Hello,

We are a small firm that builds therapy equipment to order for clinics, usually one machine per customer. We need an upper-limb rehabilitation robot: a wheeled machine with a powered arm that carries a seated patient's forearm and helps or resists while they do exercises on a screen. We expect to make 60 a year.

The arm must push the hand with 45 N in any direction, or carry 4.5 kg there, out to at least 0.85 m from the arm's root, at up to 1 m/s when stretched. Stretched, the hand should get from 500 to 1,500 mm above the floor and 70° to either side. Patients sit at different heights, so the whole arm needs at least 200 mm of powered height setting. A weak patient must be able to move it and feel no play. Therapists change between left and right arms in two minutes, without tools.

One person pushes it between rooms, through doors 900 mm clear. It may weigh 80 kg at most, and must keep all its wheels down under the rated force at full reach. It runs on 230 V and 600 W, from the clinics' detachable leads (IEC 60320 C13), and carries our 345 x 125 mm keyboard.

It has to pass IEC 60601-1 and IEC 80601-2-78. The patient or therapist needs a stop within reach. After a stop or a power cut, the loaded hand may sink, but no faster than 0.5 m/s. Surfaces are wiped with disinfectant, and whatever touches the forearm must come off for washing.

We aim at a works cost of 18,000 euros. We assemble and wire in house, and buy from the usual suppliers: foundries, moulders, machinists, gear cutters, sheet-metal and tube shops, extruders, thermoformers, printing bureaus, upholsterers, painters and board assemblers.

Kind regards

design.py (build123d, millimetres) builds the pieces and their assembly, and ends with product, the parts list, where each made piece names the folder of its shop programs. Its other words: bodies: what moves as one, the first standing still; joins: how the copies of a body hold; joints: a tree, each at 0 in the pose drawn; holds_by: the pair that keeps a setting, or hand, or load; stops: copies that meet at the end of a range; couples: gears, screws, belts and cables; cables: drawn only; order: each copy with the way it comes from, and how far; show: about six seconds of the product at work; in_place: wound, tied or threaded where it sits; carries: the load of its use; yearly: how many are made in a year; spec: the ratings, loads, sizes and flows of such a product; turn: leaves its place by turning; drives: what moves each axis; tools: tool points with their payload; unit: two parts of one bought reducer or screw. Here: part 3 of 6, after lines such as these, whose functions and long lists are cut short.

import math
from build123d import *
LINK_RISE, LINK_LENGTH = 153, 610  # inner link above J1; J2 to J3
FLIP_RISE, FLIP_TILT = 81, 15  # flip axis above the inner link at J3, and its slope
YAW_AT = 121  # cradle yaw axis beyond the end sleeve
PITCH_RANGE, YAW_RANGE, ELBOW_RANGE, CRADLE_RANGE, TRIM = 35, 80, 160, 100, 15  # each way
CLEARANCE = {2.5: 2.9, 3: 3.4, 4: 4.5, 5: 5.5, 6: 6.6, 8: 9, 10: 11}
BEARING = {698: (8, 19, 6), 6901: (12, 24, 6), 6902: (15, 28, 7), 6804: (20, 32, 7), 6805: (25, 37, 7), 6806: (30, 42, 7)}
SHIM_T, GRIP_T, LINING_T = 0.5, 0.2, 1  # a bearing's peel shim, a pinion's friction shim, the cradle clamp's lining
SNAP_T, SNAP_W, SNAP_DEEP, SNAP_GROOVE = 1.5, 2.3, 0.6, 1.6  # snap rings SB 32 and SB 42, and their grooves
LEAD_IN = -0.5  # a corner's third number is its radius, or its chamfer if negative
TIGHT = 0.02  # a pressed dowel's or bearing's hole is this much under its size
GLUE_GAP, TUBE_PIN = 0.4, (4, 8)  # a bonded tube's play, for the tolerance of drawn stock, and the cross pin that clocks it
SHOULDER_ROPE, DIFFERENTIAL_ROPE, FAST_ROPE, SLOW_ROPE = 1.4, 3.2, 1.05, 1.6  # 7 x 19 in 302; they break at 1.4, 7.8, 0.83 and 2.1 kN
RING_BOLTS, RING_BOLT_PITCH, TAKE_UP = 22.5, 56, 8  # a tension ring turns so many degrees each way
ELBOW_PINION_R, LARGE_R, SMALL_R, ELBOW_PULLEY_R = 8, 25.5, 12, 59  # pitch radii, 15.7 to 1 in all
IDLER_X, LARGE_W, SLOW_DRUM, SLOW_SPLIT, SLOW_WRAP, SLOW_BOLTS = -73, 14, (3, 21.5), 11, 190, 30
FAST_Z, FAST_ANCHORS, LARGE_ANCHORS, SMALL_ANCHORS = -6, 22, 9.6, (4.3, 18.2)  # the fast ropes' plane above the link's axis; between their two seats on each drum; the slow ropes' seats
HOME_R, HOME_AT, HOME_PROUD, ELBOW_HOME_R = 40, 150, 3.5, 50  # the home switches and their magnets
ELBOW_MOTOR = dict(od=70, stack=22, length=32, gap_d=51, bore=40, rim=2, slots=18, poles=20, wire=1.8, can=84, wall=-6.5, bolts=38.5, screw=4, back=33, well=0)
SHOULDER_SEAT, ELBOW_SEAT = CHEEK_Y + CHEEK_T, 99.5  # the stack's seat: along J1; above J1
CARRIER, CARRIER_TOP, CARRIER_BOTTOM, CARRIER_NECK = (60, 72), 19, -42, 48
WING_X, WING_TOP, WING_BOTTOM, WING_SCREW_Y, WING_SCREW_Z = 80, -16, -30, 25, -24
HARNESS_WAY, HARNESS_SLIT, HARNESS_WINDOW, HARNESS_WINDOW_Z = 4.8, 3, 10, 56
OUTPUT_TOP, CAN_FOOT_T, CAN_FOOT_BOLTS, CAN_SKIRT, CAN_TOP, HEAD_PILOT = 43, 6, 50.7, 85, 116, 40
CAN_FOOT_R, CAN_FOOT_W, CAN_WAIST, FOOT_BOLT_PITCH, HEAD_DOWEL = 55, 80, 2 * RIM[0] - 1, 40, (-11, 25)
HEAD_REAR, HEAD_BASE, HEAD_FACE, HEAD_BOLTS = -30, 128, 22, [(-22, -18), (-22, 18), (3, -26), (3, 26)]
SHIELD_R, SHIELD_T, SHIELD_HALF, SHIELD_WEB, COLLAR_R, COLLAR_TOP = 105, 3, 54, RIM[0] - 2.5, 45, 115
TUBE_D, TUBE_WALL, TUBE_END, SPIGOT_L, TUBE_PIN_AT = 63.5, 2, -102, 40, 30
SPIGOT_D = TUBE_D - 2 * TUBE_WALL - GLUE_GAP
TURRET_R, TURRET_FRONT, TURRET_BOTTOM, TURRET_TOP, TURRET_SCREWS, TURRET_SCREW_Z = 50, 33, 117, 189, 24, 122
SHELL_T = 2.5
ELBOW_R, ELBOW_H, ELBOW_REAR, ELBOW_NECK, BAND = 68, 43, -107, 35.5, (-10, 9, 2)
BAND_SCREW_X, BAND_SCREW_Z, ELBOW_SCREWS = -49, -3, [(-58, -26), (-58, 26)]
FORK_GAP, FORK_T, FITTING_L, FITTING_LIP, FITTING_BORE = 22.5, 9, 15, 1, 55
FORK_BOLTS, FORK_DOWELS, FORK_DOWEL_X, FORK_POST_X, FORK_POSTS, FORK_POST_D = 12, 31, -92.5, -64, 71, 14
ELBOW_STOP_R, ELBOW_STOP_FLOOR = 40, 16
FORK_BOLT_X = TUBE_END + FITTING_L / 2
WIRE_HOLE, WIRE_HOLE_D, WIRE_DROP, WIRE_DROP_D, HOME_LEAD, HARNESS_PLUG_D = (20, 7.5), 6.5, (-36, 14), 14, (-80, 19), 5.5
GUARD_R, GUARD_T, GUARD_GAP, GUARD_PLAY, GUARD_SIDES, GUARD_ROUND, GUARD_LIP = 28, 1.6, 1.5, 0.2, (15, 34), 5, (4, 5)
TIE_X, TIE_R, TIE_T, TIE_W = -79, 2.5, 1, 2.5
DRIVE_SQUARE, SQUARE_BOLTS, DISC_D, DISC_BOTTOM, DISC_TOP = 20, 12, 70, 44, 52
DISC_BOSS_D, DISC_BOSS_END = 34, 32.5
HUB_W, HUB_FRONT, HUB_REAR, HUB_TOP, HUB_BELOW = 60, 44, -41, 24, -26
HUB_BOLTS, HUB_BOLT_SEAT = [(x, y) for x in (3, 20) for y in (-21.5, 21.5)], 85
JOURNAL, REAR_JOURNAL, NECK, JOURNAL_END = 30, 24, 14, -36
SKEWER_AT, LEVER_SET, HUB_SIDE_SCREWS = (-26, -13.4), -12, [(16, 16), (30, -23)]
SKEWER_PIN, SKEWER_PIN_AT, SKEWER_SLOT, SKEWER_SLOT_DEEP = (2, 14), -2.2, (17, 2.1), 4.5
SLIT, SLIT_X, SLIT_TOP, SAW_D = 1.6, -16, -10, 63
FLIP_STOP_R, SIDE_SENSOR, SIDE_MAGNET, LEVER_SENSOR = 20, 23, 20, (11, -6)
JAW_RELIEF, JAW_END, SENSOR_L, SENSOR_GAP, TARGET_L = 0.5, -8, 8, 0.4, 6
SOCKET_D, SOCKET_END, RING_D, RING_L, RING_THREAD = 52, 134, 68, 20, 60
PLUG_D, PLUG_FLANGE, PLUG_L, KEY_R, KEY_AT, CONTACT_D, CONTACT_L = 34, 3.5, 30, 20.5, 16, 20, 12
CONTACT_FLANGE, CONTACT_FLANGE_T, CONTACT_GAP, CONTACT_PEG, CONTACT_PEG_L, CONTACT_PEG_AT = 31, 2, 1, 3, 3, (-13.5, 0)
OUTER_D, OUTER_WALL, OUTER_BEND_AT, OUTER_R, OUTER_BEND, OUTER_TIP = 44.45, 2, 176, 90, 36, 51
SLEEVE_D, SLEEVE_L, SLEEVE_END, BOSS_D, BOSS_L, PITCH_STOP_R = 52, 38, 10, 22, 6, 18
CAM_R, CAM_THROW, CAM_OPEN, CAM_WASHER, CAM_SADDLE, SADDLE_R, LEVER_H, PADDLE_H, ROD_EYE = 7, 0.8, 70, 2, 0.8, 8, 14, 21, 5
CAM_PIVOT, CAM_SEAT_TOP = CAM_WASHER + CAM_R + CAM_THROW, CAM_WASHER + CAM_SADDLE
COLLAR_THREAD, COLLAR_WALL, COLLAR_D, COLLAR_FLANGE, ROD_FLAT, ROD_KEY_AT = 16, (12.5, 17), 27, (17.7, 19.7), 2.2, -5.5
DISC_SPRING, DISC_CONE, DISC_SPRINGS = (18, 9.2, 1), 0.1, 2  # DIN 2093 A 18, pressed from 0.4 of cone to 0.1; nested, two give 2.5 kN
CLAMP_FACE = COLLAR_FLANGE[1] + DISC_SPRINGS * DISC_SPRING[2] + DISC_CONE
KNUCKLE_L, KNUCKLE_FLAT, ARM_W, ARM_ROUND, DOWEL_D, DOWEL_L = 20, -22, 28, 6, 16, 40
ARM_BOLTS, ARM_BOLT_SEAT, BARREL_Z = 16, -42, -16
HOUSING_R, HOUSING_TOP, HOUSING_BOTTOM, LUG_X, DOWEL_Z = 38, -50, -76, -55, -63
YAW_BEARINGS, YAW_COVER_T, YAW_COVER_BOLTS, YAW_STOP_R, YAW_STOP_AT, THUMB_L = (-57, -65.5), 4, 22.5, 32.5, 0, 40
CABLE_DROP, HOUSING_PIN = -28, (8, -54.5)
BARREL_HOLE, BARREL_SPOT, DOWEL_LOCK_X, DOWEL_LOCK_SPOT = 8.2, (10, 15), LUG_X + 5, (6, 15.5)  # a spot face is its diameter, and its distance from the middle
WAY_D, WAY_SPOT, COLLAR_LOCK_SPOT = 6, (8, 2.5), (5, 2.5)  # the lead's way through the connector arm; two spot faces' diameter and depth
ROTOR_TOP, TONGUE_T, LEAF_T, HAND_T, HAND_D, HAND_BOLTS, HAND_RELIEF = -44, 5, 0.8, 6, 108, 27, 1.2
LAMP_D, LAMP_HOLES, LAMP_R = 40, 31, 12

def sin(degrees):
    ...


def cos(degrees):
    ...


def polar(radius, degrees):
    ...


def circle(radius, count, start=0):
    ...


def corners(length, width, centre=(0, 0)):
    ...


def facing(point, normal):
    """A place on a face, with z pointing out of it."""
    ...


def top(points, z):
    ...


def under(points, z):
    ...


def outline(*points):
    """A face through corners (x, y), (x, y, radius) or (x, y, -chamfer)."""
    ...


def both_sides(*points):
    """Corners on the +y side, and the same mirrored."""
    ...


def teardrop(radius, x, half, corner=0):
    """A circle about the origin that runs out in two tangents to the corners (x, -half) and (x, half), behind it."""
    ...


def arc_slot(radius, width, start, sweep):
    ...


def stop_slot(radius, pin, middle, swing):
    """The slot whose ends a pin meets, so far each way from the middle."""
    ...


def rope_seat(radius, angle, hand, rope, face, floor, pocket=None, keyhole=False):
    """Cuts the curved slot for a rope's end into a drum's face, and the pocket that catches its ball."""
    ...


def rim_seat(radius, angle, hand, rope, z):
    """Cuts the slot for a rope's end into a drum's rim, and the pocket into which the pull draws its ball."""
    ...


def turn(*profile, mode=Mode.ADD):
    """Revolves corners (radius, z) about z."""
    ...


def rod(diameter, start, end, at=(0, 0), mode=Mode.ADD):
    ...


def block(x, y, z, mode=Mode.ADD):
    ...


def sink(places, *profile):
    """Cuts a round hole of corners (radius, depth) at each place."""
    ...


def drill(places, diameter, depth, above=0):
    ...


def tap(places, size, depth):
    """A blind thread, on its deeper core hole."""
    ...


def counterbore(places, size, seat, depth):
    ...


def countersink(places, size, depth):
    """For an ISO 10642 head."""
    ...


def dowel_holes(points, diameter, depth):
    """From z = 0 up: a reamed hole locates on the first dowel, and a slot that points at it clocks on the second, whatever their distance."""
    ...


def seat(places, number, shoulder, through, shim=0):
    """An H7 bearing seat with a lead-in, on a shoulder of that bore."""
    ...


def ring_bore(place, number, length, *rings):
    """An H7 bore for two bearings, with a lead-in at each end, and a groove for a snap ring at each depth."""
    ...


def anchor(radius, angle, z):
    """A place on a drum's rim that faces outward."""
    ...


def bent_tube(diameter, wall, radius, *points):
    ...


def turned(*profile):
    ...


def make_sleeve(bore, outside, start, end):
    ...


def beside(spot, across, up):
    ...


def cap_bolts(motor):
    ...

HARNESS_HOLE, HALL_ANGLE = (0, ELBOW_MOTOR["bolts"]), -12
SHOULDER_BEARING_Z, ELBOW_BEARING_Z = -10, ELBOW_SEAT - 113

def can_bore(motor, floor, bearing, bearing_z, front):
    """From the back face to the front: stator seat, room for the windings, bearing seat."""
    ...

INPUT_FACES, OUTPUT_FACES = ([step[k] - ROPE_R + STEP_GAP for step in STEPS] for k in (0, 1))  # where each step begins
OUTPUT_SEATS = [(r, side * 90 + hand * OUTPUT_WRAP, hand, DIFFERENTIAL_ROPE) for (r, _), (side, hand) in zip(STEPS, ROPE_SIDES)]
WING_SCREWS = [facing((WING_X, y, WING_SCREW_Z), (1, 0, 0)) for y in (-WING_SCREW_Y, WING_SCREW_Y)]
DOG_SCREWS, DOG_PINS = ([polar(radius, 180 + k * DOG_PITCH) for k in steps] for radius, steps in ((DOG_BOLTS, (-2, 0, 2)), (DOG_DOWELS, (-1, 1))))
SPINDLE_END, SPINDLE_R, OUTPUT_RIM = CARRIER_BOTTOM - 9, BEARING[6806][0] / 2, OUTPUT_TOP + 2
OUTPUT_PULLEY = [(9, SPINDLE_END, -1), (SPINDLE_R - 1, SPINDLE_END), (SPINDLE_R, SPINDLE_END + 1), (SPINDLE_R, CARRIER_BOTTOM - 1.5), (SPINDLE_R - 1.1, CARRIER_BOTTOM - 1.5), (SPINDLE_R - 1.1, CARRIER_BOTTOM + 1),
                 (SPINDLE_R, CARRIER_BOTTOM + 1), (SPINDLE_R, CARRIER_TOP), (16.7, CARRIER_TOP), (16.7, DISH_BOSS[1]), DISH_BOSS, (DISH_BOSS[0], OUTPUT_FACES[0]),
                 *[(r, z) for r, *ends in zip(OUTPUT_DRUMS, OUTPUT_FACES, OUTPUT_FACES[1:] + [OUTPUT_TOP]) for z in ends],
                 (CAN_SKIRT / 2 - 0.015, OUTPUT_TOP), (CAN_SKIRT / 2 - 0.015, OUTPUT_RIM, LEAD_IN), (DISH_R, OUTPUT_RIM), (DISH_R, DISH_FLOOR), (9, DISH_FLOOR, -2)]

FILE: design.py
FOOT_SCREWS = [polar(CAN_FOOT_BOLTS, end + k * FOOT_BOLT_PITCH) for end in (0, 180) for k in (-1, 0, 1)]
FOOT_DOWEL, BALL_LEDGE = polar(CAN_FOOT_BOLTS, FOOT_BOLT_PITCH / 2), 1.2


def make_output_pulley():
    with BuildPart() as pulley:
        turn(*OUTPUT_PULLEY)
        tap(top(FOOT_SCREWS, OUTPUT_TOP), 4, 8)
        drill(top([FOOT_DOWEL], OUTPUT_TOP), 4 - TIGHT, 7)
        for seat_, face in zip(OUTPUT_SEATS, OUTPUT_FACES):
            rope_seat(*seat_, OUTPUT_RIM, face, pocket=face + BALL_LEDGE, keyhole=True)
        tap(under(DOG_SCREWS, OUTPUT_FACES[0]), 5, 12)
        drill(under(DOG_PINS, OUTPUT_FACES[0]), 6 - TIGHT, 12)  # dowels
    return pulley.part


NUT_LOCK = anchor(21, 90, -4.75)
SPINDLE_NUT = [(SPINDLE_R, 0), (16.7, 0), (16.7, -1.5), (21, -1.5, LEAD_IN), (21, -8, LEAD_IN), (SPINDLE_R, -8)]


def make_spindle_nut():
    with BuildPart() as nut:
        turn(*SPINDLE_NUT)
        drill([anchor(21, angle, -4.75) for angle in (0, 180)], 3.2, 3, above=1)  # for a hook spanner
        drill([NUT_LOCK], 4, 8, above=1)  # M4
    return nut.part


def make_shield():
    """One of two halves that close the covers' slot from inside."""
    with BuildPart() as shield:
        with BuildSketch(Plane.XZ):
            Circle(SHIELD_R)
            Circle(SHIELD_R - SHIELD_T, mode=Mode.SUBTRACT)
            add(outline((0, WING_TOP - 1), (120, WING_TOP - 1), (120, 120), (0, 120)), mode=Mode.INTERSECT)
        extrude(amount=SHIELD_HALF, both=True)
        block((WING_X, SHIELD_R - 2.5), (-SHIELD_WEB, SHIELD_WEB), (WING_TOP - 1, WING_TOP + 3))
        with BuildPart():
            rod(2 * COLLAR_R, 80, COLLAR_TOP)  # the collar stays clear of the slot's ends while a buffer yields
            with Locations(Rot(90, 0, 0)):
                Cylinder(SHIELD_R - 1, 120, mode=Mode.SUBTRACT)
        rod(ELBOW_MOTOR["can"] + 3, 60, COLLAR_TOP, mode=Mode.SUBTRACT)
        block((-60, 0.15), (-60, 60), (0, 120), Mode.SUBTRACT)
        for side in (-1, 1):
            block((WING_X, WING_X + 4), (side * 14, side * CARRIER[1] / 2), (WING_BOTTOM, WING_TOP))
        drill([Pos(4, 0, 0) * place for place in WING_SCREWS], CLEARANCE[4], 4)
    return shield.part


# ---------------------------------------------------------------- turret
CAN_FRONT, CAN_BACK, CAN_WINDOW, SKIRT_TOP = ELBOW_SEAT - CAN_TOP, ELBOW_SEAT - OUTPUT_TOP, ELBOW_SEAT - HARNESS_WINDOW_Z, ELBOW_MOTOR["back"] - 6
TURRET_CAN = [*can_bore(ELBOW_MOTOR, ELBOW_MOTOR["wall"], 6902, ELBOW_BEARING_Z, CAN_FRONT - 3), (HEAD_PILOT / 2 - 0.015, CAN_FRONT - 3, LEAD_IN), (HEAD_PILOT / 2 - 0.015, CAN_FRONT),
              (ELBOW_MOTOR["can"] / 2, CAN_FRONT, LEAD_IN), (ELBOW_MOTOR["can"] / 2, SKIRT_TOP), (CAN_SKIRT / 2 + 4, SKIRT_TOP, -2), (CAN_SKIRT / 2 + 4, CAN_BACK - CAN_FOOT_T),
              (CAN_FOOT_R, CAN_BACK - CAN_FOOT_T, LEAD_IN), (CAN_FOOT_R, CAN_BACK), (CAN_SKIRT / 2, CAN_BACK, LEAD_IN), (CAN_SKIRT / 2, ELBOW_MOTOR["back"])]
ELBOW_MOTOR_PLACE = Pos(0, 0, ELBOW_SEAT) * Rot(0, 0, -90) * Rot(180, 0, 0)


def make_turret_can():
    with BuildPart() as can:
        turn(*TURRET_CAN)
        with BuildSketch(Plane.XY.offset(CAN_BACK)):  # the foot and the skirt pass between the input pulleys' rims
            Circle(CAN_FOOT_R + 1)
            with BuildSketch(mode=Mode.SUBTRACT) as foot:
                Rectangle(CAN_FOOT_W, 2 * CAN_FOOT_R + 10)
                Circle(CAN_WAIST / 2)
                fillet([corner for corner in foot.vertices() if 1 < abs(corner.Y) < CAN_FOOT_R], 8)
        extrude(amount=SKIRT_TOP - CAN_BACK, mode=Mode.SUBTRACT)
        drill([ELBOW_MOTOR_PLACE.inverse() * place for place in top(HEAD_BOLTS, CAN_TOP)], 5, ELBOW_MOTOR["wall"] - CAN_FRONT)  # M5
        drill([ELBOW_MOTOR_PLACE.inverse() * place for place in under(FOOT_SCREWS, OUTPUT_TOP)], CLEARANCE[4], CAN_FOOT_T)
        drill([ELBOW_MOTOR_PLACE.inverse() * place for place in under([FOOT_DOWEL], OUTPUT_TOP)], 4, CAN_FOOT_T)
        drill([ELBOW_MOTOR_PLACE.inverse() * place for place in top([HEAD_DOWEL], CAN_TOP)], 6 - TIGHT, 8)
        tap(top(cap_bolts(ELBOW_MOTOR), ELBOW_MOTOR["back"]), ELBOW_MOTOR["screw"], 8)
        drill(under([HARNESS_HOLE], CAN_FRONT), HARNESS_WAY, ELBOW_MOTOR["back"] - CAN_FRONT)
        block((-HARNESS_SLIT / 2, HARNESS_SLIT / 2), (HARNESS_HOLE[1], CAN_FOOT_R), (CAN_FRONT, CAN_WINDOW), Mode.SUBTRACT)  # the lead is laid in sideways,
        drill([anchor(CAN_SKIRT / 2 + 4, 90, CAN_WINDOW)], HARNESS_WINDOW, 5, above=1)  # after its plug has passed here
    return can.part


INNER_TUBE_L = LINK_LENGTH + TUBE_END - HEAD_FACE
INNER_PINS = [anchor(TUBE_D / 2, 0, z) for z in (TUBE_PIN_AT, INNER_TUBE_L - TUBE_PIN_AT)]  # on the tube's underside
HEAD_PIN, FITTING_PIN = Pos(HEAD_FACE, 0, LINK_RISE) * Rot(0, 90, 0) * INNER_PINS[0], Pos(0, 0, -INNER_TUBE_L) * INNER_PINS[1]
TURRET_CAP_SCREWS = [facing((HEAD_REAR, y, TURRET_SCREW_Z), (-1, 0, 0)) for y in (-TURRET_SCREWS / 2, TURRET_SCREWS / 2)]


def make_turret_head():
    with BuildPart() as head:
        extrude(Pos(0, 0, CAN_TOP) * outline(*both_sides((HEAD_FACE, TUBE_D / 2), (HEAD_REAR, TUBE_D / 2, 12))), HEAD_BASE - CAN_TOP)
        with BuildSketch(Plane.YZ.offset(HEAD_FACE)):
            with Locations((0, LINK_RISE)):
                Circle(TUBE_D / 2)
                Rectangle(TUBE_D, LINK_RISE - HEAD_BASE, align=(Align.CENTER, Align.MAX))
        extrude(amount=-12)
        along = facing((HEAD_FACE, 0, LINK_RISE), (1, 0, 0))
        add(along * turned((0, 0), (SPIGOT_D / 2, 0), (SPIGOT_D / 2, SPIGOT_L, -1), (0, SPIGOT_L)))
        drill([along], 50, 12, above=SPIGOT_L)
        sink(under([(0, 0)], CAN_TOP), (HEAD_PILOT / 2 - LEAD_IN, 0), (HEAD_PILOT / 2, -LEAD_IN), (HEAD_PILOT / 2, 3.5), (8.5, 3.5), (8.5, HEAD_BASE - CAN_TOP), (0, HEAD_BASE - CAN_TOP))
        drill(top(HEAD_BOLTS, HEAD_BASE), CLEARANCE[5], HEAD_BASE - CAN_TOP)
        drill(top([HEAD_DOWEL], HEAD_BASE), 6, HEAD_BASE - CAN_TOP)
        drill([HEAD_PIN], TUBE_PIN[0] - TIGHT, TUBE_PIN[1])
        tap(TURRET_CAP_SCREWS, 3, 6)
    return head.part


def turret_skin(inset):
    with BuildPart() as skin:
        rod(2 * (TURRET_R - inset), TURRET_BOTTOM - inset, TURRET_TOP - inset)
        split(bisect_by=Plane((-TURRET_R, 0, LINK_RISE), z_dir=(sin(35), 0, -cos(35))).offset(inset))
        split(bisect_by=Plane.YZ.offset(TURRET_FRONT - inset), keep=Keep.BOTTOM)
        fillet([edge for edge in skin.edges() if edge.center().Z > TURRET_BOTTOM + 1 and edge.is_interior is False and abs(edge.center().X - TURRET_R) > 1], 4 - inset)
    return skin.part

def make_turret_cap():
    with BuildPart() as cap:
        add(turret_skin(0))
        add(turret_skin(SHELL_T), mode=Mode.SUBTRACT)
        with BuildPart():
            with Locations(*TURRET_CAP_SCREWS):
                Box(10, 10, 18, align=(Align.CENTER, Align.CENTER, Align.MIN))
            rod(2 * TURRET_R - 2, TURRET_BOTTOM, TURRET_TOP, mode=Mode.INTERSECT)
        with BuildSketch(Plane.YZ):
            with Locations((0, LINK_RISE)):
                Circle(TUBE_D / 2 + 0.4)
                Rectangle(TUBE_D + 0.8, 60, align=(Align.CENTER, Align.MAX))
        extrude(amount=TURRET_R + 1, mode=Mode.SUBTRACT)
        sink([place * Pos(0, 0, 22) for place in TURRET_CAP_SCREWS], (3.25, 0), (3.25, 17), (1.7, 17), (1.7, 22), (0, 22))
    return cap.part


def make_inner_tube():
    with BuildPart() as tube:
        add(make_sleeve(TUBE_D - 2 * TUBE_WALL, TUBE_D, 0, INNER_TUBE_L))
        drill(INNER_PINS, TUBE_PIN[0], TUBE_PIN[1], above=1)
    return tube.part


# ---------------------------------------------------------------- elbow
# The plates, the fitting and two posts make a closed frame, so that both plates carry the outer arm.
FORK_SCREWS, FORK_PINS, FORK_TIES = (beside((x, 0), 0, pitch) for x, pitch in ((FORK_BOLT_X, FORK_BOLTS), (FORK_DOWEL_X, FORK_DOWELS), (FORK_POST_X, FORK_POSTS)))
FITTING = [(0, FITTING_L), (TUBE_D / 2, FITTING_L, LEAD_IN), (TUBE_D / 2, 0), (SPIGOT_D / 2, 0), (SPIGOT_D / 2, -SPIGOT_L, -1), (FITTING_BORE / 2, -SPIGOT_L), (FITTING_BORE / 2, -2), (0, -2)]
FITTING_PLACE, ROPE_SLOT = Pos(TUBE_END, 0, 0) * Rot(0, 90, 0), (LARGE_W + 2, 2 * LARGE_R + 4)


def make_elbow_fitting():
    with BuildPart() as fitting:
        turn(*FITTING)
        for side in (-1, 1):
            block((side * FORK_GAP, side * 40), (-40, 40), (FITTING_LIP, FITTING_L), Mode.SUBTRACT)
        with BuildSketch(Plane.XY.offset(-2)):
            with Locations((-FAST_Z, 0)):
                SlotOverall(*ROPE_SLOT[::-1], rotation=90)  # the large pulley and the fast ropes pass here
        extrude(amount=FITTING_L + 2, mode=Mode.SUBTRACT)
        drill(top([(-WIRE_HOLE[1], WIRE_HOLE[0])], FITTING_L), WIRE_HOLE_D, FITTING_L + 2)
        drill([FITTING_PIN], TUBE_PIN[0] - TIGHT, TUBE_PIN[1])
        for places in (top, under):
            z = FORK_GAP if places is top else -FORK_GAP
            tap([FITTING_PLACE.inverse() * place for place in places(FORK_SCREWS, z)], 5, 9)
            drill([FITTING_PLACE.inverse() * place for place in places(FORK_PINS, z)], 5 - TIGHT, 9)  # dowels
    return fitting.part


def make_elbow_plate():
    """Its inner face lies on z = 0."""
    with BuildPart() as plate:
        extrude(outline(*both_sides((25, 24, 20), (FORK_POST_X - 1, FORK_POSTS / 2 + 9, 8), (TUBE_END + FITTING_LIP + 0.3, 15.5, 3))), FORK_T)
        seat(under([(0, 0)], 0), 6805, 32, FORK_T)
        seat(under([(IDLER_X, 0)], 0), 698, 15, FORK_T)
        countersink(top(FORK_SCREWS + FORK_TIES, FORK_T), 5, FORK_T)
        dowel_holes(FORK_PINS, 5, FORK_T)
        drill(top([(-ELBOW_STOP_R, 0)], FORK_T), 6 - TIGHT, FORK_T)  # the upper plate has a stop pin here
        drill(top([(-ELBOW_HOME_R, 0)], FORK_T), 4.1, FORK_T)  # and the home switch here
        drill(top([HOME_LEAD], FORK_T), WIRE_HOLE_D, FORK_T)  # whose leads go down here
        drill(top(ELBOW_SCREWS, FORK_T), 3, FORK_T)  # M3
        drill(top(beside((WIRE_DROP[0], 0), 0, 2 * WIRE_DROP[1]), FORK_T), WIRE_DROP_D, FORK_T)
    return plate.part


def make_harness_bush(hole):
    r = hole / 2 + 0.03
    return turned((r - 1, -FORK_T), (r, -FORK_T, -0.3), (r, 0), (r + 1, 0), (r + 1, 1, -0.3), (r - 1, 1, 0.8))


FORK_POST = [(0, -FORK_GAP), (FORK_POST_D / 2, -FORK_GAP, -0.3), (FORK_POST_D / 2, FORK_GAP, -0.3), (0, FORK_GAP)]


def make_fork_post():
    with BuildPart() as post:
        turn(*FORK_POST)
        tap(under([(0, 0)], -FORK_GAP) + top([(0, 0)], FORK_GAP), 5, 13)
    return post.part


IDLER_SEAT, IDLER_R, LARGE_ENDS = 14, BEARING[698][0] / 2, (FAST_Z - LARGE_W / 2, FAST_Z + LARGE_W / 2)
SMALL_PULLEY = [(0, -FORK_GAP - 6), (IDLER_R, -FORK_GAP - 6, -0.4), (IDLER_R, -FORK_GAP), (5.6, -FORK_GAP), (5.6, LARGE_ENDS[0]), (IDLER_SEAT / 2 + 0.02, LARGE_ENDS[0], LEAD_IN), (IDLER_SEAT / 2 + 0.02, LARGE_ENDS[1]),
                (SMALL_R - SLOW_ROPE / 2, LARGE_ENDS[1]), (SMALL_R - SLOW_ROPE / 2, SLOW_DRUM[1]), (5.6, SLOW_DRUM[1]), (5.6, FORK_GAP), (IDLER_R, FORK_GAP), (IDLER_R, FORK_GAP + 6, -0.4), (0, FORK_GAP + 6)]
LARGE_PULLEY = [(IDLER_SEAT / 2, -LARGE_W / 2), (LARGE_R - FAST_ROPE / 2, -LARGE_W / 2, -0.3), (LARGE_R - FAST_ROPE / 2, LARGE_W / 2, -0.3), (IDLER_SEAT / 2, LARGE_W / 2, LEAD_IN)]
SMALL_SEATS = [(SMALL_R, 180, hand, SLOW_ROPE, z) for hand, z in zip((-1, 1), SMALL_ANCHORS)]
LARGE_SEATS = [(LARGE_R, 0, hand, FAST_ROPE, hand * LARGE_ANCHORS / 2) for hand in (-1, 1)]


def make_small_pulley():
    with BuildPart() as pulley:
        turn(*SMALL_PULLEY)
        for seat_ in SMALL_SEATS:
            rim_seat(*seat_)
    return pulley.part


def make_large_pulley():
    with BuildPart() as pulley:
        turn(*LARGE_PULLEY)
        for seat_ in LARGE_SEATS:
            rim_seat(*seat_)
    return pulley.part


GUARD_REAR, GUARD_ENDS = TUBE_END + FITTING_L + GUARD_PLAY, (LARGE_ENDS[0] - GUARD_GAP - GUARD_T, LARGE_ENDS[1] + GUARD_GAP + GUARD_T)
TIE_AT = (TIE_X, GUARD_SIDES[1], FAST_Z)


def make_harness_guard():
    """Stands between the harness and the large pulley with its ropes. The harness lies over its roof, is tied to its wall, and runs under its floor to the bush."""
    (low, high), (inner, outer), post, room = GUARD_ENDS, GUARD_SIDES, FORK_TIES[1], (LARGE_ENDS[0] - GUARD_GAP, LARGE_ENDS[1] + GUARD_GAP)
    with BuildPart() as guard:
        rod(2 * (GUARD_R + GUARD_T), -FORK_GAP, RING_UNDER - GUARD_GAP, (IDLER_X, 0))
        block((GUARD_REAR, 0), (inner, outer - GUARD_ROUND), (-FORK_GAP, FORK_GAP), Mode.INTERSECT)
        block((GUARD_REAR, 0), (inner + GUARD_T, outer), (-FORK_GAP, low), Mode.SUBTRACT)  # the harness's way along the lower plate, behind a rail
        extrude(Plane.YZ.offset(GUARD_REAR) * outline((inner, low), (outer, low, GUARD_ROUND), (outer, high, GUARD_ROUND), (inner, high)), post[0] - GUARD_REAR)
        rod(FORK_POST_D + 2 * (GUARD_PLAY + GUARD_T), -FORK_GAP, FORK_GAP - GUARD_PLAY, post)  # a sleeve on the fork post, between the plates
        block((GUARD_REAR - GUARD_LIP[0], GUARD_REAR), (TUBE_D / 2 + GUARD_PLAY, outer), (FAST_Z, FAST_Z + GUARD_LIP[1]))  # a lip round the fitting's edge keeps it from turning
        rod(FORK_POST_D + 2 * GUARD_PLAY, -FORK_GAP, FORK_GAP, post, Mode.SUBTRACT)
        rod(2 * GUARD_R, *room, (IDLER_X, 0), Mode.SUBTRACT)
        block((GUARD_REAR, IDLER_X), (0, GUARD_R), room, Mode.SUBTRACT)
        with Locations(TIE_AT):
            add(make_sleeve(2 * TIE_R, 2 * (TIE_R + TIE_T + 3 * GUARD_PLAY), -TIE_W / 2 - GUARD_PLAY, TIE_W / 2 + GUARD_PLAY), mode=Mode.SUBTRACT)  # the tie's eye
    return guard.part


def make_cable_tie():
    with BuildPart() as tie:
        add(make_sleeve(2 * TIE_R, 2 * (TIE_R + TIE_T), -TIE_W / 2, TIE_W / 2))
        with Locations(Rot(0, 0, 55) * Pos(TIE_R, 0, 0)):
            Box(3.5, 4, 4.5, align=(Align.MIN, Align.CENTER, Align.CENTER))  # its head
    return tie.part


# One slow rope ends in the elbow pulley and the other in its tension ring, which is twisted to tension both; four screws clamp it.
# Their seats open on the pulley's top and the ring's underside, beyond the plates' noses, so the ropes are fitted and renewed on the built fork.
J3_R, J3_TOP, J3_HUB, SLOW_R = BEARING[6805][0] / 2, DISC_BOTTOM + 3, 14.25, ELBOW_PULLEY_R - SLOW_ROPE / 2
ELBOW_PULLEY = [(4, -FORK_GAP - 8, -1), (J3_R, -FORK_GAP - 8, LEAD_IN), (J3_R, -FORK_GAP), (J3_HUB - 0.02, -FORK_GAP), (J3_HUB - 0.02, SLOW_SPLIT), (SLOW_R, SLOW_SPLIT), (SLOW_R, SLOW_DRUM[1], LEAD_IN),
                (J3_HUB, SLOW_DRUM[1]), (J3_HUB, FORK_GAP), (J3_R, FORK_GAP), (J3_R, J3_TOP), (4, J3_TOP)]
RING_UNDER = SLOW_DRUM[0] - 1
TENSION_RING = [(J3_HUB, RING_UNDER), (SLOW_R + 1.5, RING_UNDER), (SLOW_R + 1.5, SLOW_DRUM[0]), (SLOW_R, SLOW_DRUM[0]), (SLOW_R, SLOW_SPLIT), (J3_HUB, SLOW_SPLIT, LEAD_IN)]
SLOW_SEATS = [((ELBOW_PULLEY_R, 180 + hand * SLOW_WRAP, hand, SLOW_ROPE), face, face - hand * 5) for face, hand in ((SLOW_DRUM[1], 1), (RING_UNDER, -1))]
SLOW_BOLT_ANGLES, SQUARE_FOOT = (0, 90, 180, 270), DISC_BOSS_END - 0.5
SQUARE_SCREWS, SLOW_SCREWS = corners(SQUARE_BOLTS, SQUARE_BOLTS), [polar(SLOW_BOLTS, angle) for angle in SLOW_BOLT_ANGLES]


def make_elbow_pulley():
    with BuildPart() as pulley:
        turn(*ELBOW_PULLEY)
        with BuildSketch(Plane.XY.offset(SQUARE_FOOT)):
            Circle(J3_R + 1)
            RectangleRounded(DRIVE_SQUARE + TIGHT, DRIVE_SQUARE + TIGHT, 5 + TIGHT / 2, mode=Mode.SUBTRACT)  # pressed into the flip hub's disc
        extrude(amount=J3_TOP - SQUARE_FOOT, mode=Mode.SUBTRACT)
        chamfer(pulley.faces().sort_by(Axis.Z)[-1].outer_wire().edges(), -LEAD_IN)
        tap(top(SQUARE_SCREWS, J3_TOP), 4, 13.5)
        drill(top(circle(25.5, 4, 45), SLOW_DRUM[1]), 16, SLOW_DRUM[1] - SLOW_SPLIT)
        drill(top(SLOW_SCREWS, SLOW_DRUM[1]), 4, SLOW_DRUM[1] - SLOW_SPLIT)  # M4
        extrude(Pos(0, 0, ELBOW_STOP_FLOOR) * stop_slot(ELBOW_STOP_R, 6, 180, ELBOW_RANGE), SLOW_DRUM[1] - ELBOW_STOP_FLOOR, mode=Mode.SUBTRACT)
        rope_seat(*SLOW_SEATS[0][0], *SLOW_SEATS[0][1:])
        drill(top([(-ELBOW_HOME_R, 0)], SLOW_DRUM[1]), 4.1, 2)  # home magnet
    return pulley.part


def make_tension_ring():
    with BuildPart() as ring:
        turn(*TENSION_RING)
        drill(top(circle(37, 4, 45), SLOW_SPLIT), 30, SLOW_SPLIT - RING_UNDER)
        for angle in SLOW_BOLT_ANGLES:
            extrude(Pos(0, 0, RING_UNDER) * arc_slot(SLOW_BOLTS, CLEARANCE[4], angle - TAKE_UP, 2 * TAKE_UP), SLOW_SPLIT - RING_UNDER, mode=Mode.SUBTRACT)
        rope_seat(*SLOW_SEATS[1][0], *SLOW_SEATS[1][1:])
    return ring.part


def elbow_plan(inset):
    return teardrop(ELBOW_R - inset, ELBOW_REAR + inset, ELBOW_NECK - 0.7 * inset)


def elbow_skin(inset):
    """A teardrop with round edges, whose tail is turned down to the tube."""
    with BuildPart() as skin:
        extrude(elbow_plan(inset), ELBOW_H - inset, both=True)
        fillet([edge for edge in skin.edges() if abs(edge.center().Z) > 1 and edge.center().X > ELBOW_REAR + 5], 8 - inset)
        tail = outline((ELBOW_REAR - 4, 0), (ELBOW_REAR - 4, ELBOW_NECK - 2 - 1.15 * inset), (ELBOW_REAR + 38, 57 - 1.15 * inset, 90), (-10, 86 - inset), (80, 86), (80, 0))
        revolve(tail, Axis.X, mode=Mode.INTERSECT)
    return skin.part


def band_screws():
    side = elbow_plan(0).edges().filter_by(GeomType.LINE).sort_by(Axis.Y)[-1]
    (x0, y0, _), (x1, y1, _) = sorted(tuple(side @ k) for k in (0, 1))
    slope = (y1 - y0) / (x1 - x0)
    return [facing((ELBOW_R, 0, BAND_SCREW_Z), (1, 0, 0))] + [facing((BAND_SCREW_X, k * (y0 + slope * (BAND_SCREW_X - x0)), BAND_SCREW_Z), (-slope, k, 0)) for k in (-1, 1)]


def elbow_shell(side):
    add(elbow_skin(0))
    add(elbow_skin(SHELL_T), mode=Mode.SUBTRACT)
    with BuildPart(mode=Mode.PRIVATE) as bosses:
        for spot in ELBOW_SCREWS:
            rod(11, side * (FORK_GAP + FORK_T), side * ELBOW_H, spot)
        add(elbow_skin(1), mode=Mode.INTERSECT)
    add(bosses.part)
    block((-130, 80), (-80, 80), (2, -side * 60), Mode.SUBTRACT)
    sink((top if side > 0 else under)(ELBOW_SCREWS, side * (FORK_GAP + FORK_T + 3)), (3.6, -12), (3.6, 0), (1.7, 0), (1.7, 4), (0, 4))


def make_upper_elbow_cover():
    low, high, proud = BAND
    with BuildPart() as cover:
        elbow_shell(1)
        with BuildPart():
            extrude(Pos(0, 0, low) * teardrop(ELBOW_R + proud, ELBOW_REAR, ELBOW_NECK + proud + 0.1), high - low)
            chamfer([edge for edge in edges().group_by(Axis.Z)[-1] if edge.center().X > ELBOW_REAR + 5], 1.5)
            extrude(Pos(0, 0, low) * elbow_plan(-0.25), 2 - low, mode=Mode.SUBTRACT)
            extrude(elbow_plan(1), high, mode=Mode.SUBTRACT)
        drill([facing((ELBOW_REAR, 0, 0), (-1, 0, 0))], TUBE_D + 0.8, 8)
        drill(top([(0, 0)], ELBOW_H), DISC_BOSS_D + 1.5, 5)
        sink([place * Pos(0, 0, proud) for place in band_screws()], (3.36, -1), (3.36, 0), (1.7, 1.66), (1.7, proud + 0.5), (0, proud + 0.5))
    return cover.part


def make_lower_elbow_cover():
    with BuildPart() as cover:
        elbow_shell(-1)
        with Locations(*[place * Pos(0, 0, -4) for place in band_screws()]):
            Cylinder(4.5, 6)
        drill([facing((ELBOW_REAR, 0, 0), (-1, 0, 0))], TUBE_D + 0.8, 8)
        drill(band_screws(), 4.2, 7, above=1)  # for bonded M3 inserts
    return cover.part


# ---------------------------------------------------------------- side flip
HUB_DISC = [(4, DISC_BOSS_END), (DISC_BOSS_D / 2, DISC_BOSS_END, LEAD_IN), (DISC_BOSS_D / 2, DISC_BOTTOM), (DISC_D / 2, DISC_BOTTOM, LEAD_IN), (DISC_D / 2, DISC_TOP, -2), (4, DISC_TOP)]
ON_J3 = (Pos(0, 0, FLIP_RISE) * Rot(0, -FLIP_TILT, 0)).inverse()  # J3's frame, seen from the flip axis
SKEWER_FACE = Plane((SKEWER_AT[0], HUB_W / 2, SKEWER_AT[1]), x_dir=(0, 0, -1), z_dir=(0, 1, 0)).location * Rot(0, 0, LEVER_SET)  # the shut lever lies along its y


def hub_side(spot):
    return facing((spot[0], HUB_W / 2, spot[1]), (0, 1, 0))


def make_hub_disc():
    with BuildPart() as disc:
        turn(*HUB_DISC)
        with BuildSketch(Plane.XY.offset(DISC_BOSS_END)):
            RectangleRounded(DRIVE_SQUARE, DRIVE_SQUARE, 5)
        extrude(amount=J3_TOP - DISC_BOSS_END, mode=Mode.SUBTRACT)
        countersink(top(SQUARE_SCREWS, DISC_TOP), 4, DISC_TOP - J3_TOP)
        drill(top(HUB_BOLTS, DISC_TOP), 5, DISC_TOP - DISC_BOTTOM)  # M5
    return disc.part


def make_flip_hub():
    """x is the flip axis. Slits free a jaw at the rear, which hangs on the bridge above the bore and is drawn shut on the socket's journal."""
    base = [tuple((ON_J3 * Pos(x, 0, DISC_TOP)).position)[::2] for x in (-34, 30)]
    front = facing((HUB_FRONT, 0, 0), (1, 0, 0))
    with BuildPart() as hub:
        extrude(Plane.XZ * outline((HUB_FRONT, HUB_TOP, 4), (HUB_REAR, HUB_TOP, 22), (*base[0], 9), (*base[1], 6), (HUB_FRONT, HUB_BELOW, 4)), HUB_W / 2, both=True)
        chamfer([edge for face in hub.faces().filter_by(Axis.Y) for edge in face.edges()], 2.5)
        sink([front], (JOURNAL / 2 - LEAD_IN, 0), (JOURNAL / 2, -LEAD_IN), (JOURNAL / 2, HUB_FRONT + NECK), (REAR_JOURNAL / 2, HUB_FRONT + NECK), (REAR_JOURNAL / 2, HUB_FRONT - JOURNAL_END + 0.5), (0, HUB_FRONT - JOURNAL_END + 0.5))
        extrude(Plane.YZ.offset(HUB_FRONT) * stop_slot(FLIP_STOP_R, 4, 270, 90), -4, mode=Mode.SUBTRACT)
        block((SLIT_X, SLIT_X + SLIT), (-HUB_W, SLIT / 2), (-40, 40), Mode.SUBTRACT)
        block((HUB_REAR - 5, JOURNAL_END), (-SLIT / 2, SLIT / 2), (-40, 40), Mode.SUBTRACT)
        with BuildSketch(Plane.XZ):
            SlotCenterPoint((HUB_REAR, SLIT_TOP - SAW_D / 2), (SLIT_X - 6, SLIT_TOP - SAW_D / 2), SAW_D)
        extrude(amount=SLIT / 2, both=True, mode=Mode.SUBTRACT)
        extrude(ON_J3 * Pos(0, 0, DISC_TOP) * outline((JAW_END, 0), (-HUB_W, 0), (-HUB_W, -HUB_W), (JAW_END, -HUB_W)), JAW_RELIEF, mode=Mode.SUBTRACT)  # the jaw swings clear of the disc
        drill([hub_side(SKEWER_AT)], 6.2, HUB_W)
        with BuildSketch(Plane(SKEWER_FACE)):
            SlotOverall(*SKEWER_SLOT, rotation=90)  # the skewer's cross pin lies here, under the cam washer
        extrude(amount=-SKEWER_SLOT_DEEP, mode=Mode.SUBTRACT)
        tap([hub_side(spot) for spot in HUB_SIDE_SCREWS], 3, 7)
        counterbore([ON_J3 * place for place in top(HUB_BOLTS, 120)], 5, 120 - HUB_BOLT_SEAT, 120 - DISC_TOP)
        extrude(ON_J3 * Pos(0, 0, DISC_TOP) * outline(*both_sides((27, 13, 5), (-6, 13, 5))), 11, mode=Mode.SUBTRACT)  # room for the wires
        drill([ON_J3 * place for place in under([(0, 0)], DISC_TOP)], 8, 18)
        drill([ON_J3 * place for place in under([(SIDE_SENSOR, 0)], DISC_TOP)], 4.1, 23)
        drill([hub_side(LEVER_SENSOR)], 4.1, HUB_W / 2 - 9)
    return hub.part


def make_sensor():
    return turned((0, 0), (2, 0, -0.3), (2, SENSOR_L), (0, SENSOR_L))


def make_harness_plug():
    return turned((0, -10), (HARNESS_PLUG_D / 2, -10, -1), (HARNESS_PLUG_D / 2, 0), (2, 0), (2, 4, -0.3), (0, 4))


def make_harness_socket():
    return turned((2, 0), (HARNESS_PLUG_D / 2, 0), (HARNESS_PLUG_D / 2, 8, -1), (0, 8), (0, 4), (2, 4))


THREAD_FROM, KEYWAY_L, KEYWAY_W = SOCKET_END - 13, KEY_AT + 3, 4.1
SOCKET_FLOOR = SOCKET_END - PLUG_L - 2 * CONTACT_FLANGE_T - CONTACT_GAP
SOCKET = [(4, JOURNAL_END), (REAR_JOURNAL / 2 - 0.015, JOURNAL_END, LEAD_IN), (REAR_JOURNAL / 2 - 0.015, SKEWER_AT[0] - 3.2), (10.2, SKEWER_AT[0] - 3.2), (10.2, SKEWER_AT[0] + 3.2), (REAR_JOURNAL / 2 - 0.015, SKEWER_AT[0] + 3.2),
          (REAR_JOURNAL / 2 - 0.015, -NECK), (8.5, -NECK), (8.5, NECK), (JOURNAL / 2 - 0.02, NECK, LEAD_IN), (JOURNAL / 2 - 0.02, HUB_FRONT + 0.1), (SOCKET_D / 2, HUB_FRONT + 0.1, -1), (SOCKET_D / 2, THREAD_FROM),
          (RING_THREAD / 2, THREAD_FROM, -1), (RING_THREAD / 2, SOCKET_END, -1), (PLUG_D / 2, SOCKET_END, -1), (PLUG_D / 2, SOCKET_FLOOR), (CONTACT_D / 2, SOCKET_FLOOR), (CONTACT_D / 2, 30), (4, 30)]


def make_socket():
    """z is the flip axis, x points down and y to the left. The skewer lies in the rear groove, and the wires wrap round the neck."""
    with BuildPart() as socket:
        turn(*SOCKET)
        drill(under([(0, FLIP_STOP_R)], HUB_FRONT + 0.1), 4 - TIGHT, 9.5)  # stop pin
        with BuildSketch(Plane.XY.offset(SOCKET_END)):
            SlotCenterPoint((-PLUG_D / 2, 0), (-KEY_R, 0), KEYWAY_W)  # the key is in here before the ring's thread can catch
        extrude(amount=-KEYWAY_L, mode=Mode.SUBTRACT)
        drill(top([CONTACT_PEG_AT], SOCKET_FLOOR), CONTACT_PEG + 0.1, CONTACT_PEG_L + 1)
        drill([anchor(8.5, -90, 0)], 6, 6, above=1)
        drill([anchor(JOURNAL / 2, 0, SIDE_MAGNET)], 4.1, 2.2, above=1)  # magnet for the side sensor
    return socket.part


RING_LIP = SOCKET_END + PLUG_FLANGE
LOCK_RING = [(RING_THREAD / 2, -RING_L + 3), (RING_D / 2, -RING_L + 3, -1), (RING_D / 2, 3, 2.5), (28, 3), (28, 2), (OUTER_D / 2 + 0.5, 2), (OUTER_D / 2 + 0.5, 0), (RING_THREAD / 2 + 0.3, 0), (RING_THREAD / 2 + 0.3, -4), (RING_THREAD / 2, -4)]
PLUG = [(CONTACT_D / 2, -PLUG_L), (PLUG_D / 2 - 0.02, -PLUG_L, -1), (PLUG_D / 2 - 0.02, 0), (27.5, 0), (27.5, PLUG_FLANGE), (OUTER_D / 2 - OUTER_WALL - GLUE_GAP / 2, PLUG_FLANGE), (OUTER_D / 2 - OUTER_WALL - GLUE_GAP / 2, 30, -1), (17, 30), (17, 6), (CONTACT_D / 2, 6)]
PLUG_PIN, SLEEVE_PIN = anchor(OUTER_D / 2, 0, 18), anchor(SLEEVE_D / 2, 0, -(SLEEVE_L + SLEEVE_END) / 2)  # on the underside
KEY = anchor(KEY_R, 180, -KEY_AT)


def make_lock_ring():
    return turned(*LOCK_RING)


def make_link_plug():
    with BuildPart() as plug:
        turn(*PLUG)
        drill([KEY], 4 - TIGHT, KEY_R - CONTACT_D / 2 + 1)
        drill([PLUG_PIN], TUBE_PIN[0] - TIGHT, TUBE_PIN[1])
        drill(under([CONTACT_PEG_AT], -PLUG_L), CONTACT_PEG + 0.1, CONTACT_PEG_L + 1)
    return plug.part


def make_contact_block():
    """Its flange seats on z = 0, and its peg sets the poles to the link's key."""
    r, back = CONTACT_D / 2 - 0.02, CONTACT_FLANGE_T - CONTACT_L
    with BuildPart() as contacts:
        turn((0, back), (r, back, LEAD_IN), (r, 0), (CONTACT_FLANGE / 2, 0), (CONTACT_FLANGE / 2, CONTACT_FLANGE_T, -0.3), (0, CONTACT_FLANGE_T))
        rod(CONTACT_PEG, -CONTACT_PEG_L, 0, CONTACT_PEG_AT)
        for pole in circle(5, 4, 45):
            rod(2, CONTACT_FLANGE_T, CONTACT_FLANGE_T + CONTACT_GAP / 2, pole)
    return contacts.part


OUTER_CORNER = OUTER_R * sin(OUTER_BEND / 2) / cos(OUTER_BEND / 2)
OUTER_KNEE = Vector(OUTER_BEND_AT - RING_LIP + OUTER_CORNER, 0, 0)
OUTER_PATH = [(0, 0, 0), tuple(OUTER_KNEE), tuple(OUTER_KNEE + Vector(*polar(OUTER_CORNER + OUTER_TIP - SLEEVE_END, -OUTER_BEND)))]
OUTER_PINS = [Pos(-PLUG_FLANGE, 0, 0) * Rot(0, 90, 0) * PLUG_PIN, Pos(OUTER_PATH[-1]) * Rot(0, 0, -OUTER_BEND) * Pos(SLEEVE_END, 0, (SLEEVE_D - OUTER_D) / 2) * Rot(0, 90, 0) * SLEEVE_PIN]


def make_outer_tube():
    with BuildPart() as tube:
        add(bent_tube(OUTER_D, OUTER_WALL, OUTER_R, *OUTER_PATH))
        drill(OUTER_PINS, TUBE_PIN[0], TUBE_PIN[1], above=1)
    return tube.part


END_SLEEVE = [((OUTER_D + GLUE_GAP) / 2, -SLEEVE_L, LEAD_IN), (SLEEVE_D / 2, -SLEEVE_L, -2), (SLEEVE_D / 2, -LINING_T, LEAD_IN), (BOSS_D / 2 - 0.02, -LINING_T), (BOSS_D / 2 - 0.02, BOSS_L, LEAD_IN), (0, BOSS_L), (0, -SLEEVE_END), ((OUTER_D + GLUE_GAP) / 2, -SLEEVE_END)]
SLEEVE_WIRE = 7


def make_end_sleeve():
    with BuildPart() as sleeve:
        turn(*END_SLEEVE)
        drill(top([(0, 0)], BOSS_L), 6, BOSS_L + SLEEVE_END)  # M6
        drill(top([(0, -SLEEVE_WIRE)], BOSS_L), 4.2, BOSS_L + SLEEVE_END)
        drill(top([(-PITCH_STOP_R, 0)], 0), 4 - TIGHT, SLEEVE_END)  # stop pin
        drill([SLEEVE_PIN], TUBE_PIN[0] - TIGHT, TUBE_PIN[1])
        drill([anchor(SLEEVE_D / 2, 0, ROD_KEY_AT)], 4, SLEEVE_D / 2 - 1)  # M4, for the screw that keys the draw rod
    return sleeve.part


# ---------------------------------------------------------------- cam clamps: z runs out from the clamped face
def rod_profile(length, thread, head):
    return [(0, -length), (3, -length, -0.6), (3, -length + thread), (2.3, -length + thread), (2.3, -length + thread + 2), (3, -length + thread + 2), (3, head), (4.5, head, LEAD_IN), (4.5, CAM_PIVOT + 4, -1), (0, CAM_PIVOT + 4)]


SKEWER, DRAW_ROD = (HUB_W + 9, 14, CAM_SEAT_TOP + 0.2), (CLAMP_FACE + 8, 13, CAM_SEAT_TOP + 1.2)  # length under the face, length of the M6 thread, underside of the head


def cam_rod(length, thread, head):
    with BuildPart() as piece:
        turn(*rod_profile(length, thread, head))
        for side in (-1, 1):
            block((side * ROD_EYE / 2, side * 6), (-6, 6), (CAM_WASHER - 0.5, CAM_PIVOT + 5), Mode.SUBTRACT)
        drill([facing((ROD_EYE / 2, 0, CAM_PIVOT), (1, 0, 0))], 4.1, ROD_EYE)
    return piece.part


SKEWER_CROSS = facing((0, SKEWER_PIN[1] / 2, SKEWER_PIN_AT), (0, 1, 0))


def make_skewer():
    """A cross pin in a slot of the hub keeps it from turning, so that the lever shuts with its target on the sensor."""
    with BuildPart() as piece:
        add(cam_rod(*SKEWER))
        drill([SKEWER_CROSS], SKEWER_PIN[0] - TIGHT, SKEWER_PIN[1])
    return piece.part


ROD_FLAT_END = ROD_KEY_AT + 3 - CLAMP_FACE


def make_draw_rod():
    """A set screw on its flat keeps the rod and the lever from turning."""
    with BuildPart() as piece:
        add(cam_rod(*DRAW_ROD))
        block((-4, -ROD_FLAT), (-4, 4), (-DRAW_ROD[0], ROD_FLAT_END), Mode.SUBTRACT)
    return piece.part


# The collar is screwed in or out of the knuckle until the shut lever presses the disc springs by 0.3, and is then locked by a set screw.
ADJUSTING_COLLAR = [(3.3, COLLAR_WALL[0]), (COLLAR_THREAD / 2, COLLAR_WALL[0], LEAD_IN), (COLLAR_THREAD / 2, COLLAR_FLANGE[0] - 1.5), (7.2, COLLAR_FLANGE[0] - 1.5), (7.2, COLLAR_FLANGE[0]),
                    (COLLAR_D / 2, COLLAR_FLANGE[0]), (COLLAR_D / 2, COLLAR_FLANGE[1], -0.3), (4.5, COLLAR_FLANGE[1]), (4.5, CLAMP_FACE - 0.5), (3.3, CLAMP_FACE - 0.5)]
COLLAR_LOCK = anchor(SLEEVE_D / 2, 270, sum(COLLAR_WALL) / 2)


def make_adjusting_collar():
    with BuildPart() as collar:
        turn(*ADJUSTING_COLLAR)
        drill(top(circle(11.5, 4), COLLAR_FLANGE[1]), 2, COLLAR_FLANGE[1] - COLLAR_FLANGE[0])  # for a pin spanner
    return collar.part


def make_disc_spring():
    outside, bore, thickness = DISC_SPRING
    return turned((bore / 2, DISC_CONE), (outside / 2, 0), (outside / 2, thickness), (bore / 2, thickness + DISC_CONE))


CAM_SEAT = [(3.8, 0), (10, 0), (10, CAM_SEAT_TOP, -0.3), (3.8, CAM_SEAT_TOP)]


def make_cam_washer():
    """The cam lies in its saddle; the wide bore lets it follow the cam's throw."""
    with BuildPart() as washer:
        turn(*CAM_SEAT)
        with Locations((0, 0, CAM_WASHER + SADDLE_R)):
            Cylinder(SADDLE_R, 24, rotation=(0, 90, 0), mode=Mode.SUBTRACT)
    return washer.part


def make_skewer_knob():
    return turned((3, 0), (9, 0, -1), (9, 14, 3), (0, 14), (0, 13), (3, 13))


def cam_lever(arm, paddle=None):
    """The pivot is its z axis and the washer lies toward -x. The cam closes 4 degrees past centre, and its heel stops it when it is open."""
    heel = 180 + math.degrees(math.acos((CAM_R + CAM_THROW - CAM_SADDLE - 2) / 9)) + CAM_OPEN
    with BuildPart() as lever:
        with BuildSketch() as plan:
            with Locations(polar(CAM_THROW, 184)):
                Circle(CAM_R)
            SlotCenterPoint(polar(4.5, heel), polar(9, heel), 4)
            add(outline(*arm))
            fillet([corner for corner in plan.vertices() if abs(Vector(corner).sub(Vector(*polar(CAM_THROW, 184))).length - CAM_R) < 0.01 and corner.Y ** 2 > 1], 2.1)
        extrude(amount=(PADDLE_H if paddle else LEVER_H) / 2, both=True)
        if paddle:
            extrude(Plane.YZ * outline(*both_sides(*paddle)), 20, both=True, mode=Mode.INTERSECT)
        block((-12, 12), (-14, 9), (-ROD_EYE / 2 - 0.1, ROD_EYE / 2 + 0.1), Mode.SUBTRACT)
        drill(top([(0, 0)], LEVER_H / 2), 4 - TIGHT, LEVER_H)
    return lever.part


TARGET = facing((SENSOR_GAP / 2 - CAM_PIVOT, math.dist(SKEWER_AT, LEVER_SENSOR), 0), (-1, 0, 0))


def make_elbow_lever():
    with BuildPart() as lever:
        add(cam_lever([(-3.5, 0), (3.5, 0), (3.5, 22, 30), (-1, 44, 30), (-1, 74), (-CAM_PIVOT, 74), (-CAM_PIVOT, 50, 4), (-3.5, 24, 30)],
                      [(70, PADDLE_H / 2 - 0.5, 9), (46, PADDLE_H / 2 - 0.5, 40), (22, 5.5, 30), (12, LEVER_H / 2, 10), (-14, LEVER_H / 2)]))
        drill([TARGET], 4.1, TARGET_L)  # a steel pin here is what the lever sensor sees
    return lever.part


def make_cradle_lever():
    side, tip = SLEEVE_D / 2, -KNUCKLE_L - CAM_PIVOT - 86
    return cam_lever([(-3.5, 0), (3.5, 0), (3.5, side + 10, 18), (-34, side + 10, 20), (-44, side + 6, 20), (tip, side + 6, 2), (tip, side, 2), (-42, side, 20), (-32, side + 3.5, 20), (-3.5, side + 3.5, 11)])


# ---------------------------------------------------------------- connector and cradle
KNUCKLE = [(BOSS_D / 2, 0, LEAD_IN), (SLEEVE_D / 2, 0, LEAD_IN), (SLEEVE_D / 2, KNUCKLE_L, 8), (COLLAR_D / 2 + 0.25, KNUCKLE_L), (COLLAR_D / 2 + 0.25, COLLAR_WALL[1]),
           (COLLAR_THREAD / 2, COLLAR_WALL[1]), (COLLAR_THREAD / 2, COLLAR_WALL[0]), (BOSS_D / 2, COLLAR_WALL[0])]
JOINT_X = KNUCKLE_L / 2
ARM_SCREWS = beside((JOINT_X, 0), 0, ARM_BOLTS)

def make_knuckle():
    """z is the cradle pitch axis, and x points down."""
    with BuildPart() as knuckle:
        turn(*KNUCKLE)
        block((-KNUCKLE_FLAT, 30), (-30, 30), (0, KNUCKLE_L), Mode.SUBTRACT)
        extrude(stop_slot(PITCH_STOP_R, 4, 270, 90 + TRIM), 3, mode=Mode.SUBTRACT)
        drill([facing((-KNUCKLE_FLAT, y, x), (1, 0, 0)) for x, y in [(JOINT_X, 0), *ARM_SCREWS]], 5, -KNUCKLE_FLAT - 8)  # for the lamp's lead, and two screws
        drill([facing((-BARREL_Z, SLEEVE_D / 2, JOINT_X), (0, 1, 0))], BARREL_HOLE, SLEEVE_D)  # for two barrel nuts
        drill([facing((-BARREL_Z, side * SLEEVE_D / 2, JOINT_X), (0, side, 0)) for side in (-1, 1)], BARREL_SPOT[0], SLEEVE_D / 2 - BARREL_SPOT[1])  # spot faces
        drill([COLLAR_LOCK], 3, SLEEVE_D / 2 - 6)  # M3
        drill([COLLAR_LOCK], *COLLAR_LOCK_SPOT)  # its spot face
    return knuckle.part


ARM_END = YAW_AT + LUG_X
ARM_WAY = [(JOINT_X, KNUCKLE_FLAT), (29, DOWEL_Z + 5), (ARM_END, DOWEL_Z - 1)]  # two drilled holes that meet


def make_connector_arm():
    sweep_r = KNUCKLE_FLAT - HOUSING_BOTTOM
    with BuildPart() as arm:
        with BuildSketch(Plane.XZ):
            with BuildLine():
                Polyline((0.5, KNUCKLE_FLAT), (KNUCKLE_L + 2, KNUCKLE_FLAT), (ARM_END, HOUSING_TOP + 2), (ARM_END, HOUSING_BOTTOM), (0.5 + sweep_r, HOUSING_BOTTOM))
                RadiusArc((0.5 + sweep_r, HOUSING_BOTTOM), (0.5, KNUCKLE_FLAT), sweep_r)
            make_face()
        extrude(amount=ARM_W / 2, both=True)
        fillet([edge for edge in arm.edges() if abs(edge.center().Y) > 1 and edge.center().Z < KNUCKLE_FLAT - 1 and edge.center().X < ARM_END - 1], ARM_ROUND)
        drill([facing((ARM_END, 0, DOWEL_Z), (1, 0, 0))], DOWEL_D, DOWEL_L / 2)
        drill([facing((ARM_END, *HOUSING_PIN), (1, 0, 0))], 3 - TIGHT, 6.5)  # a dowel levels the yaw housing
        with BuildSketch(Plane.XY.offset(ARM_BOLT_SEAT)):
            for x, y in ARM_SCREWS:
                SlotCenterPoint((0, y), (x, y), 8.6)  # the screws' heads lie in two notches
        extrude(amount=HOUSING_BOTTOM - ARM_BOLT_SEAT, mode=Mode.SUBTRACT)
        drill(top(ARM_SCREWS, KNUCKLE_FLAT), CLEARANCE[4], KNUCKLE_FLAT - ARM_BOLT_SEAT)
        upper, corner, lower = (Vector(x, 0, z) for x, z in ARM_WAY)
        for mouth in (upper, lower):
            drill([facing(mouth, mouth - corner)], WAY_D, (mouth - corner).length + 1.5, above=3)
        drill([facing(upper, upper - corner)], *WAY_SPOT, above=3)  # a spot face under the knuckle
    return arm.part


HOLLOW_DOWEL = [(4, 0, LEAD_IN), (DOWEL_D / 2 - 0.02, 0, LEAD_IN), (DOWEL_D / 2 - 0.02, DOWEL_L, LEAD_IN), (4, DOWEL_L, LEAD_IN)]
YAW_COVER_SCREWS = [polar(YAW_COVER_BOLTS, angle) for angle in (-20, 120, -120)]


def make_hollow_dowel():
    return turned(*HOLLOW_DOWEL)


YAW_RING = YAW_BEARINGS[0] - SNAP_T


def make_yaw_housing():
    floor = YAW_BEARINGS[1]
    with BuildPart() as housing:
        extrude(Pos(0, 0, HOUSING_BOTTOM) * teardrop(HOUSING_R, LUG_X, ARM_W / 2 + 1, 2), HOUSING_TOP - HOUSING_BOTTOM)
        with BuildSketch(Plane.XY.offset(HOUSING_BOTTOM)):
            Circle(18)
            SlotCenterPoint((CABLE_DROP / 2, 0), (CABLE_DROP, 0), 10)
        extrude(amount=floor - HOUSING_BOTTOM, mode=Mode.SUBTRACT)
        ring_bore(*under([(0, 0)], floor), 6804, HOUSING_TOP - floor, YAW_RING - floor)
        drill(under([(CABLE_DROP, 0)], HOUSING_BOTTOM), 9, DOWEL_Z + 5 - HOUSING_BOTTOM)
        sink([facing((LUG_X, 0, DOWEL_Z), (-1, 0, 0))], (DOWEL_D / 2, 0), (DOWEL_D / 2, DOWEL_L / 2), (3.5, DOWEL_L / 2), (3.5, CABLE_DROP - LUG_X), (0, CABLE_DROP - LUG_X))
        drill([facing((LUG_X, *HOUSING_PIN), (-1, 0, 0))], 3, 6.5)
        drill([facing((DOWEL_LOCK_X, 0, DOWEL_Z), (0, 1, 0))], 4, 0.01, above=ARM_W)  # M4
        drill([facing((DOWEL_LOCK_X, DOWEL_LOCK_SPOT[1], DOWEL_Z), (0, 1, 0))], DOWEL_LOCK_SPOT[0], 0, above=ARM_W)  # its spot face
        tap(under(YAW_COVER_SCREWS, HOUSING_BOTTOM), 3, 8)
        drill(under([polar(YAW_STOP_R, YAW_STOP_AT)], HOUSING_BOTTOM), 4, HOUSING_TOP - HOUSING_BOTTOM)  # M4
    return housing.part


def make_yaw_cover():
    with BuildPart() as cover:
        extrude(teardrop(28, LUG_X + 3, ARM_W / 2 - 1, 4), YAW_COVER_T)
        countersink(under(YAW_COVER_SCREWS, 0), 3, YAW_COVER_T)
    return cover.part


def make_thumb_screw():
    return turned((0, -THUMB_L), (2, -THUMB_L, -0.4), (2, 0), (6, 0, LEAD_IN), (6, 3, LEAD_IN), (0, 3))


YAW_R, YAW_CLIP = BEARING[6804][0] / 2, YAW_BEARINGS[1] - 1.3
YAW_ROTOR = [(6, YAW_CLIP - 1.7, -1), (YAW_R, YAW_CLIP - 1.7, LEAD_IN), (YAW_R, YAW_CLIP), (9.5, YAW_CLIP), (9.5, YAW_BEARINGS[1]), (YAW_R, YAW_BEARINGS[1]), (YAW_R, HOUSING_TOP), (11.7, HOUSING_TOP), (11.7, HOUSING_TOP + 0.7),
             (HOUSING_R - 0.5, HOUSING_TOP + 0.7, LEAD_IN), (HOUSING_R - 0.5, ROTOR_TOP, LEAD_IN), (6, ROTOR_TOP)]
HAND_SCREWS, LAMP_SCREWS = circle(HAND_BOLTS, 4, 45), beside((0, 0), 0, LAMP_HOLES)
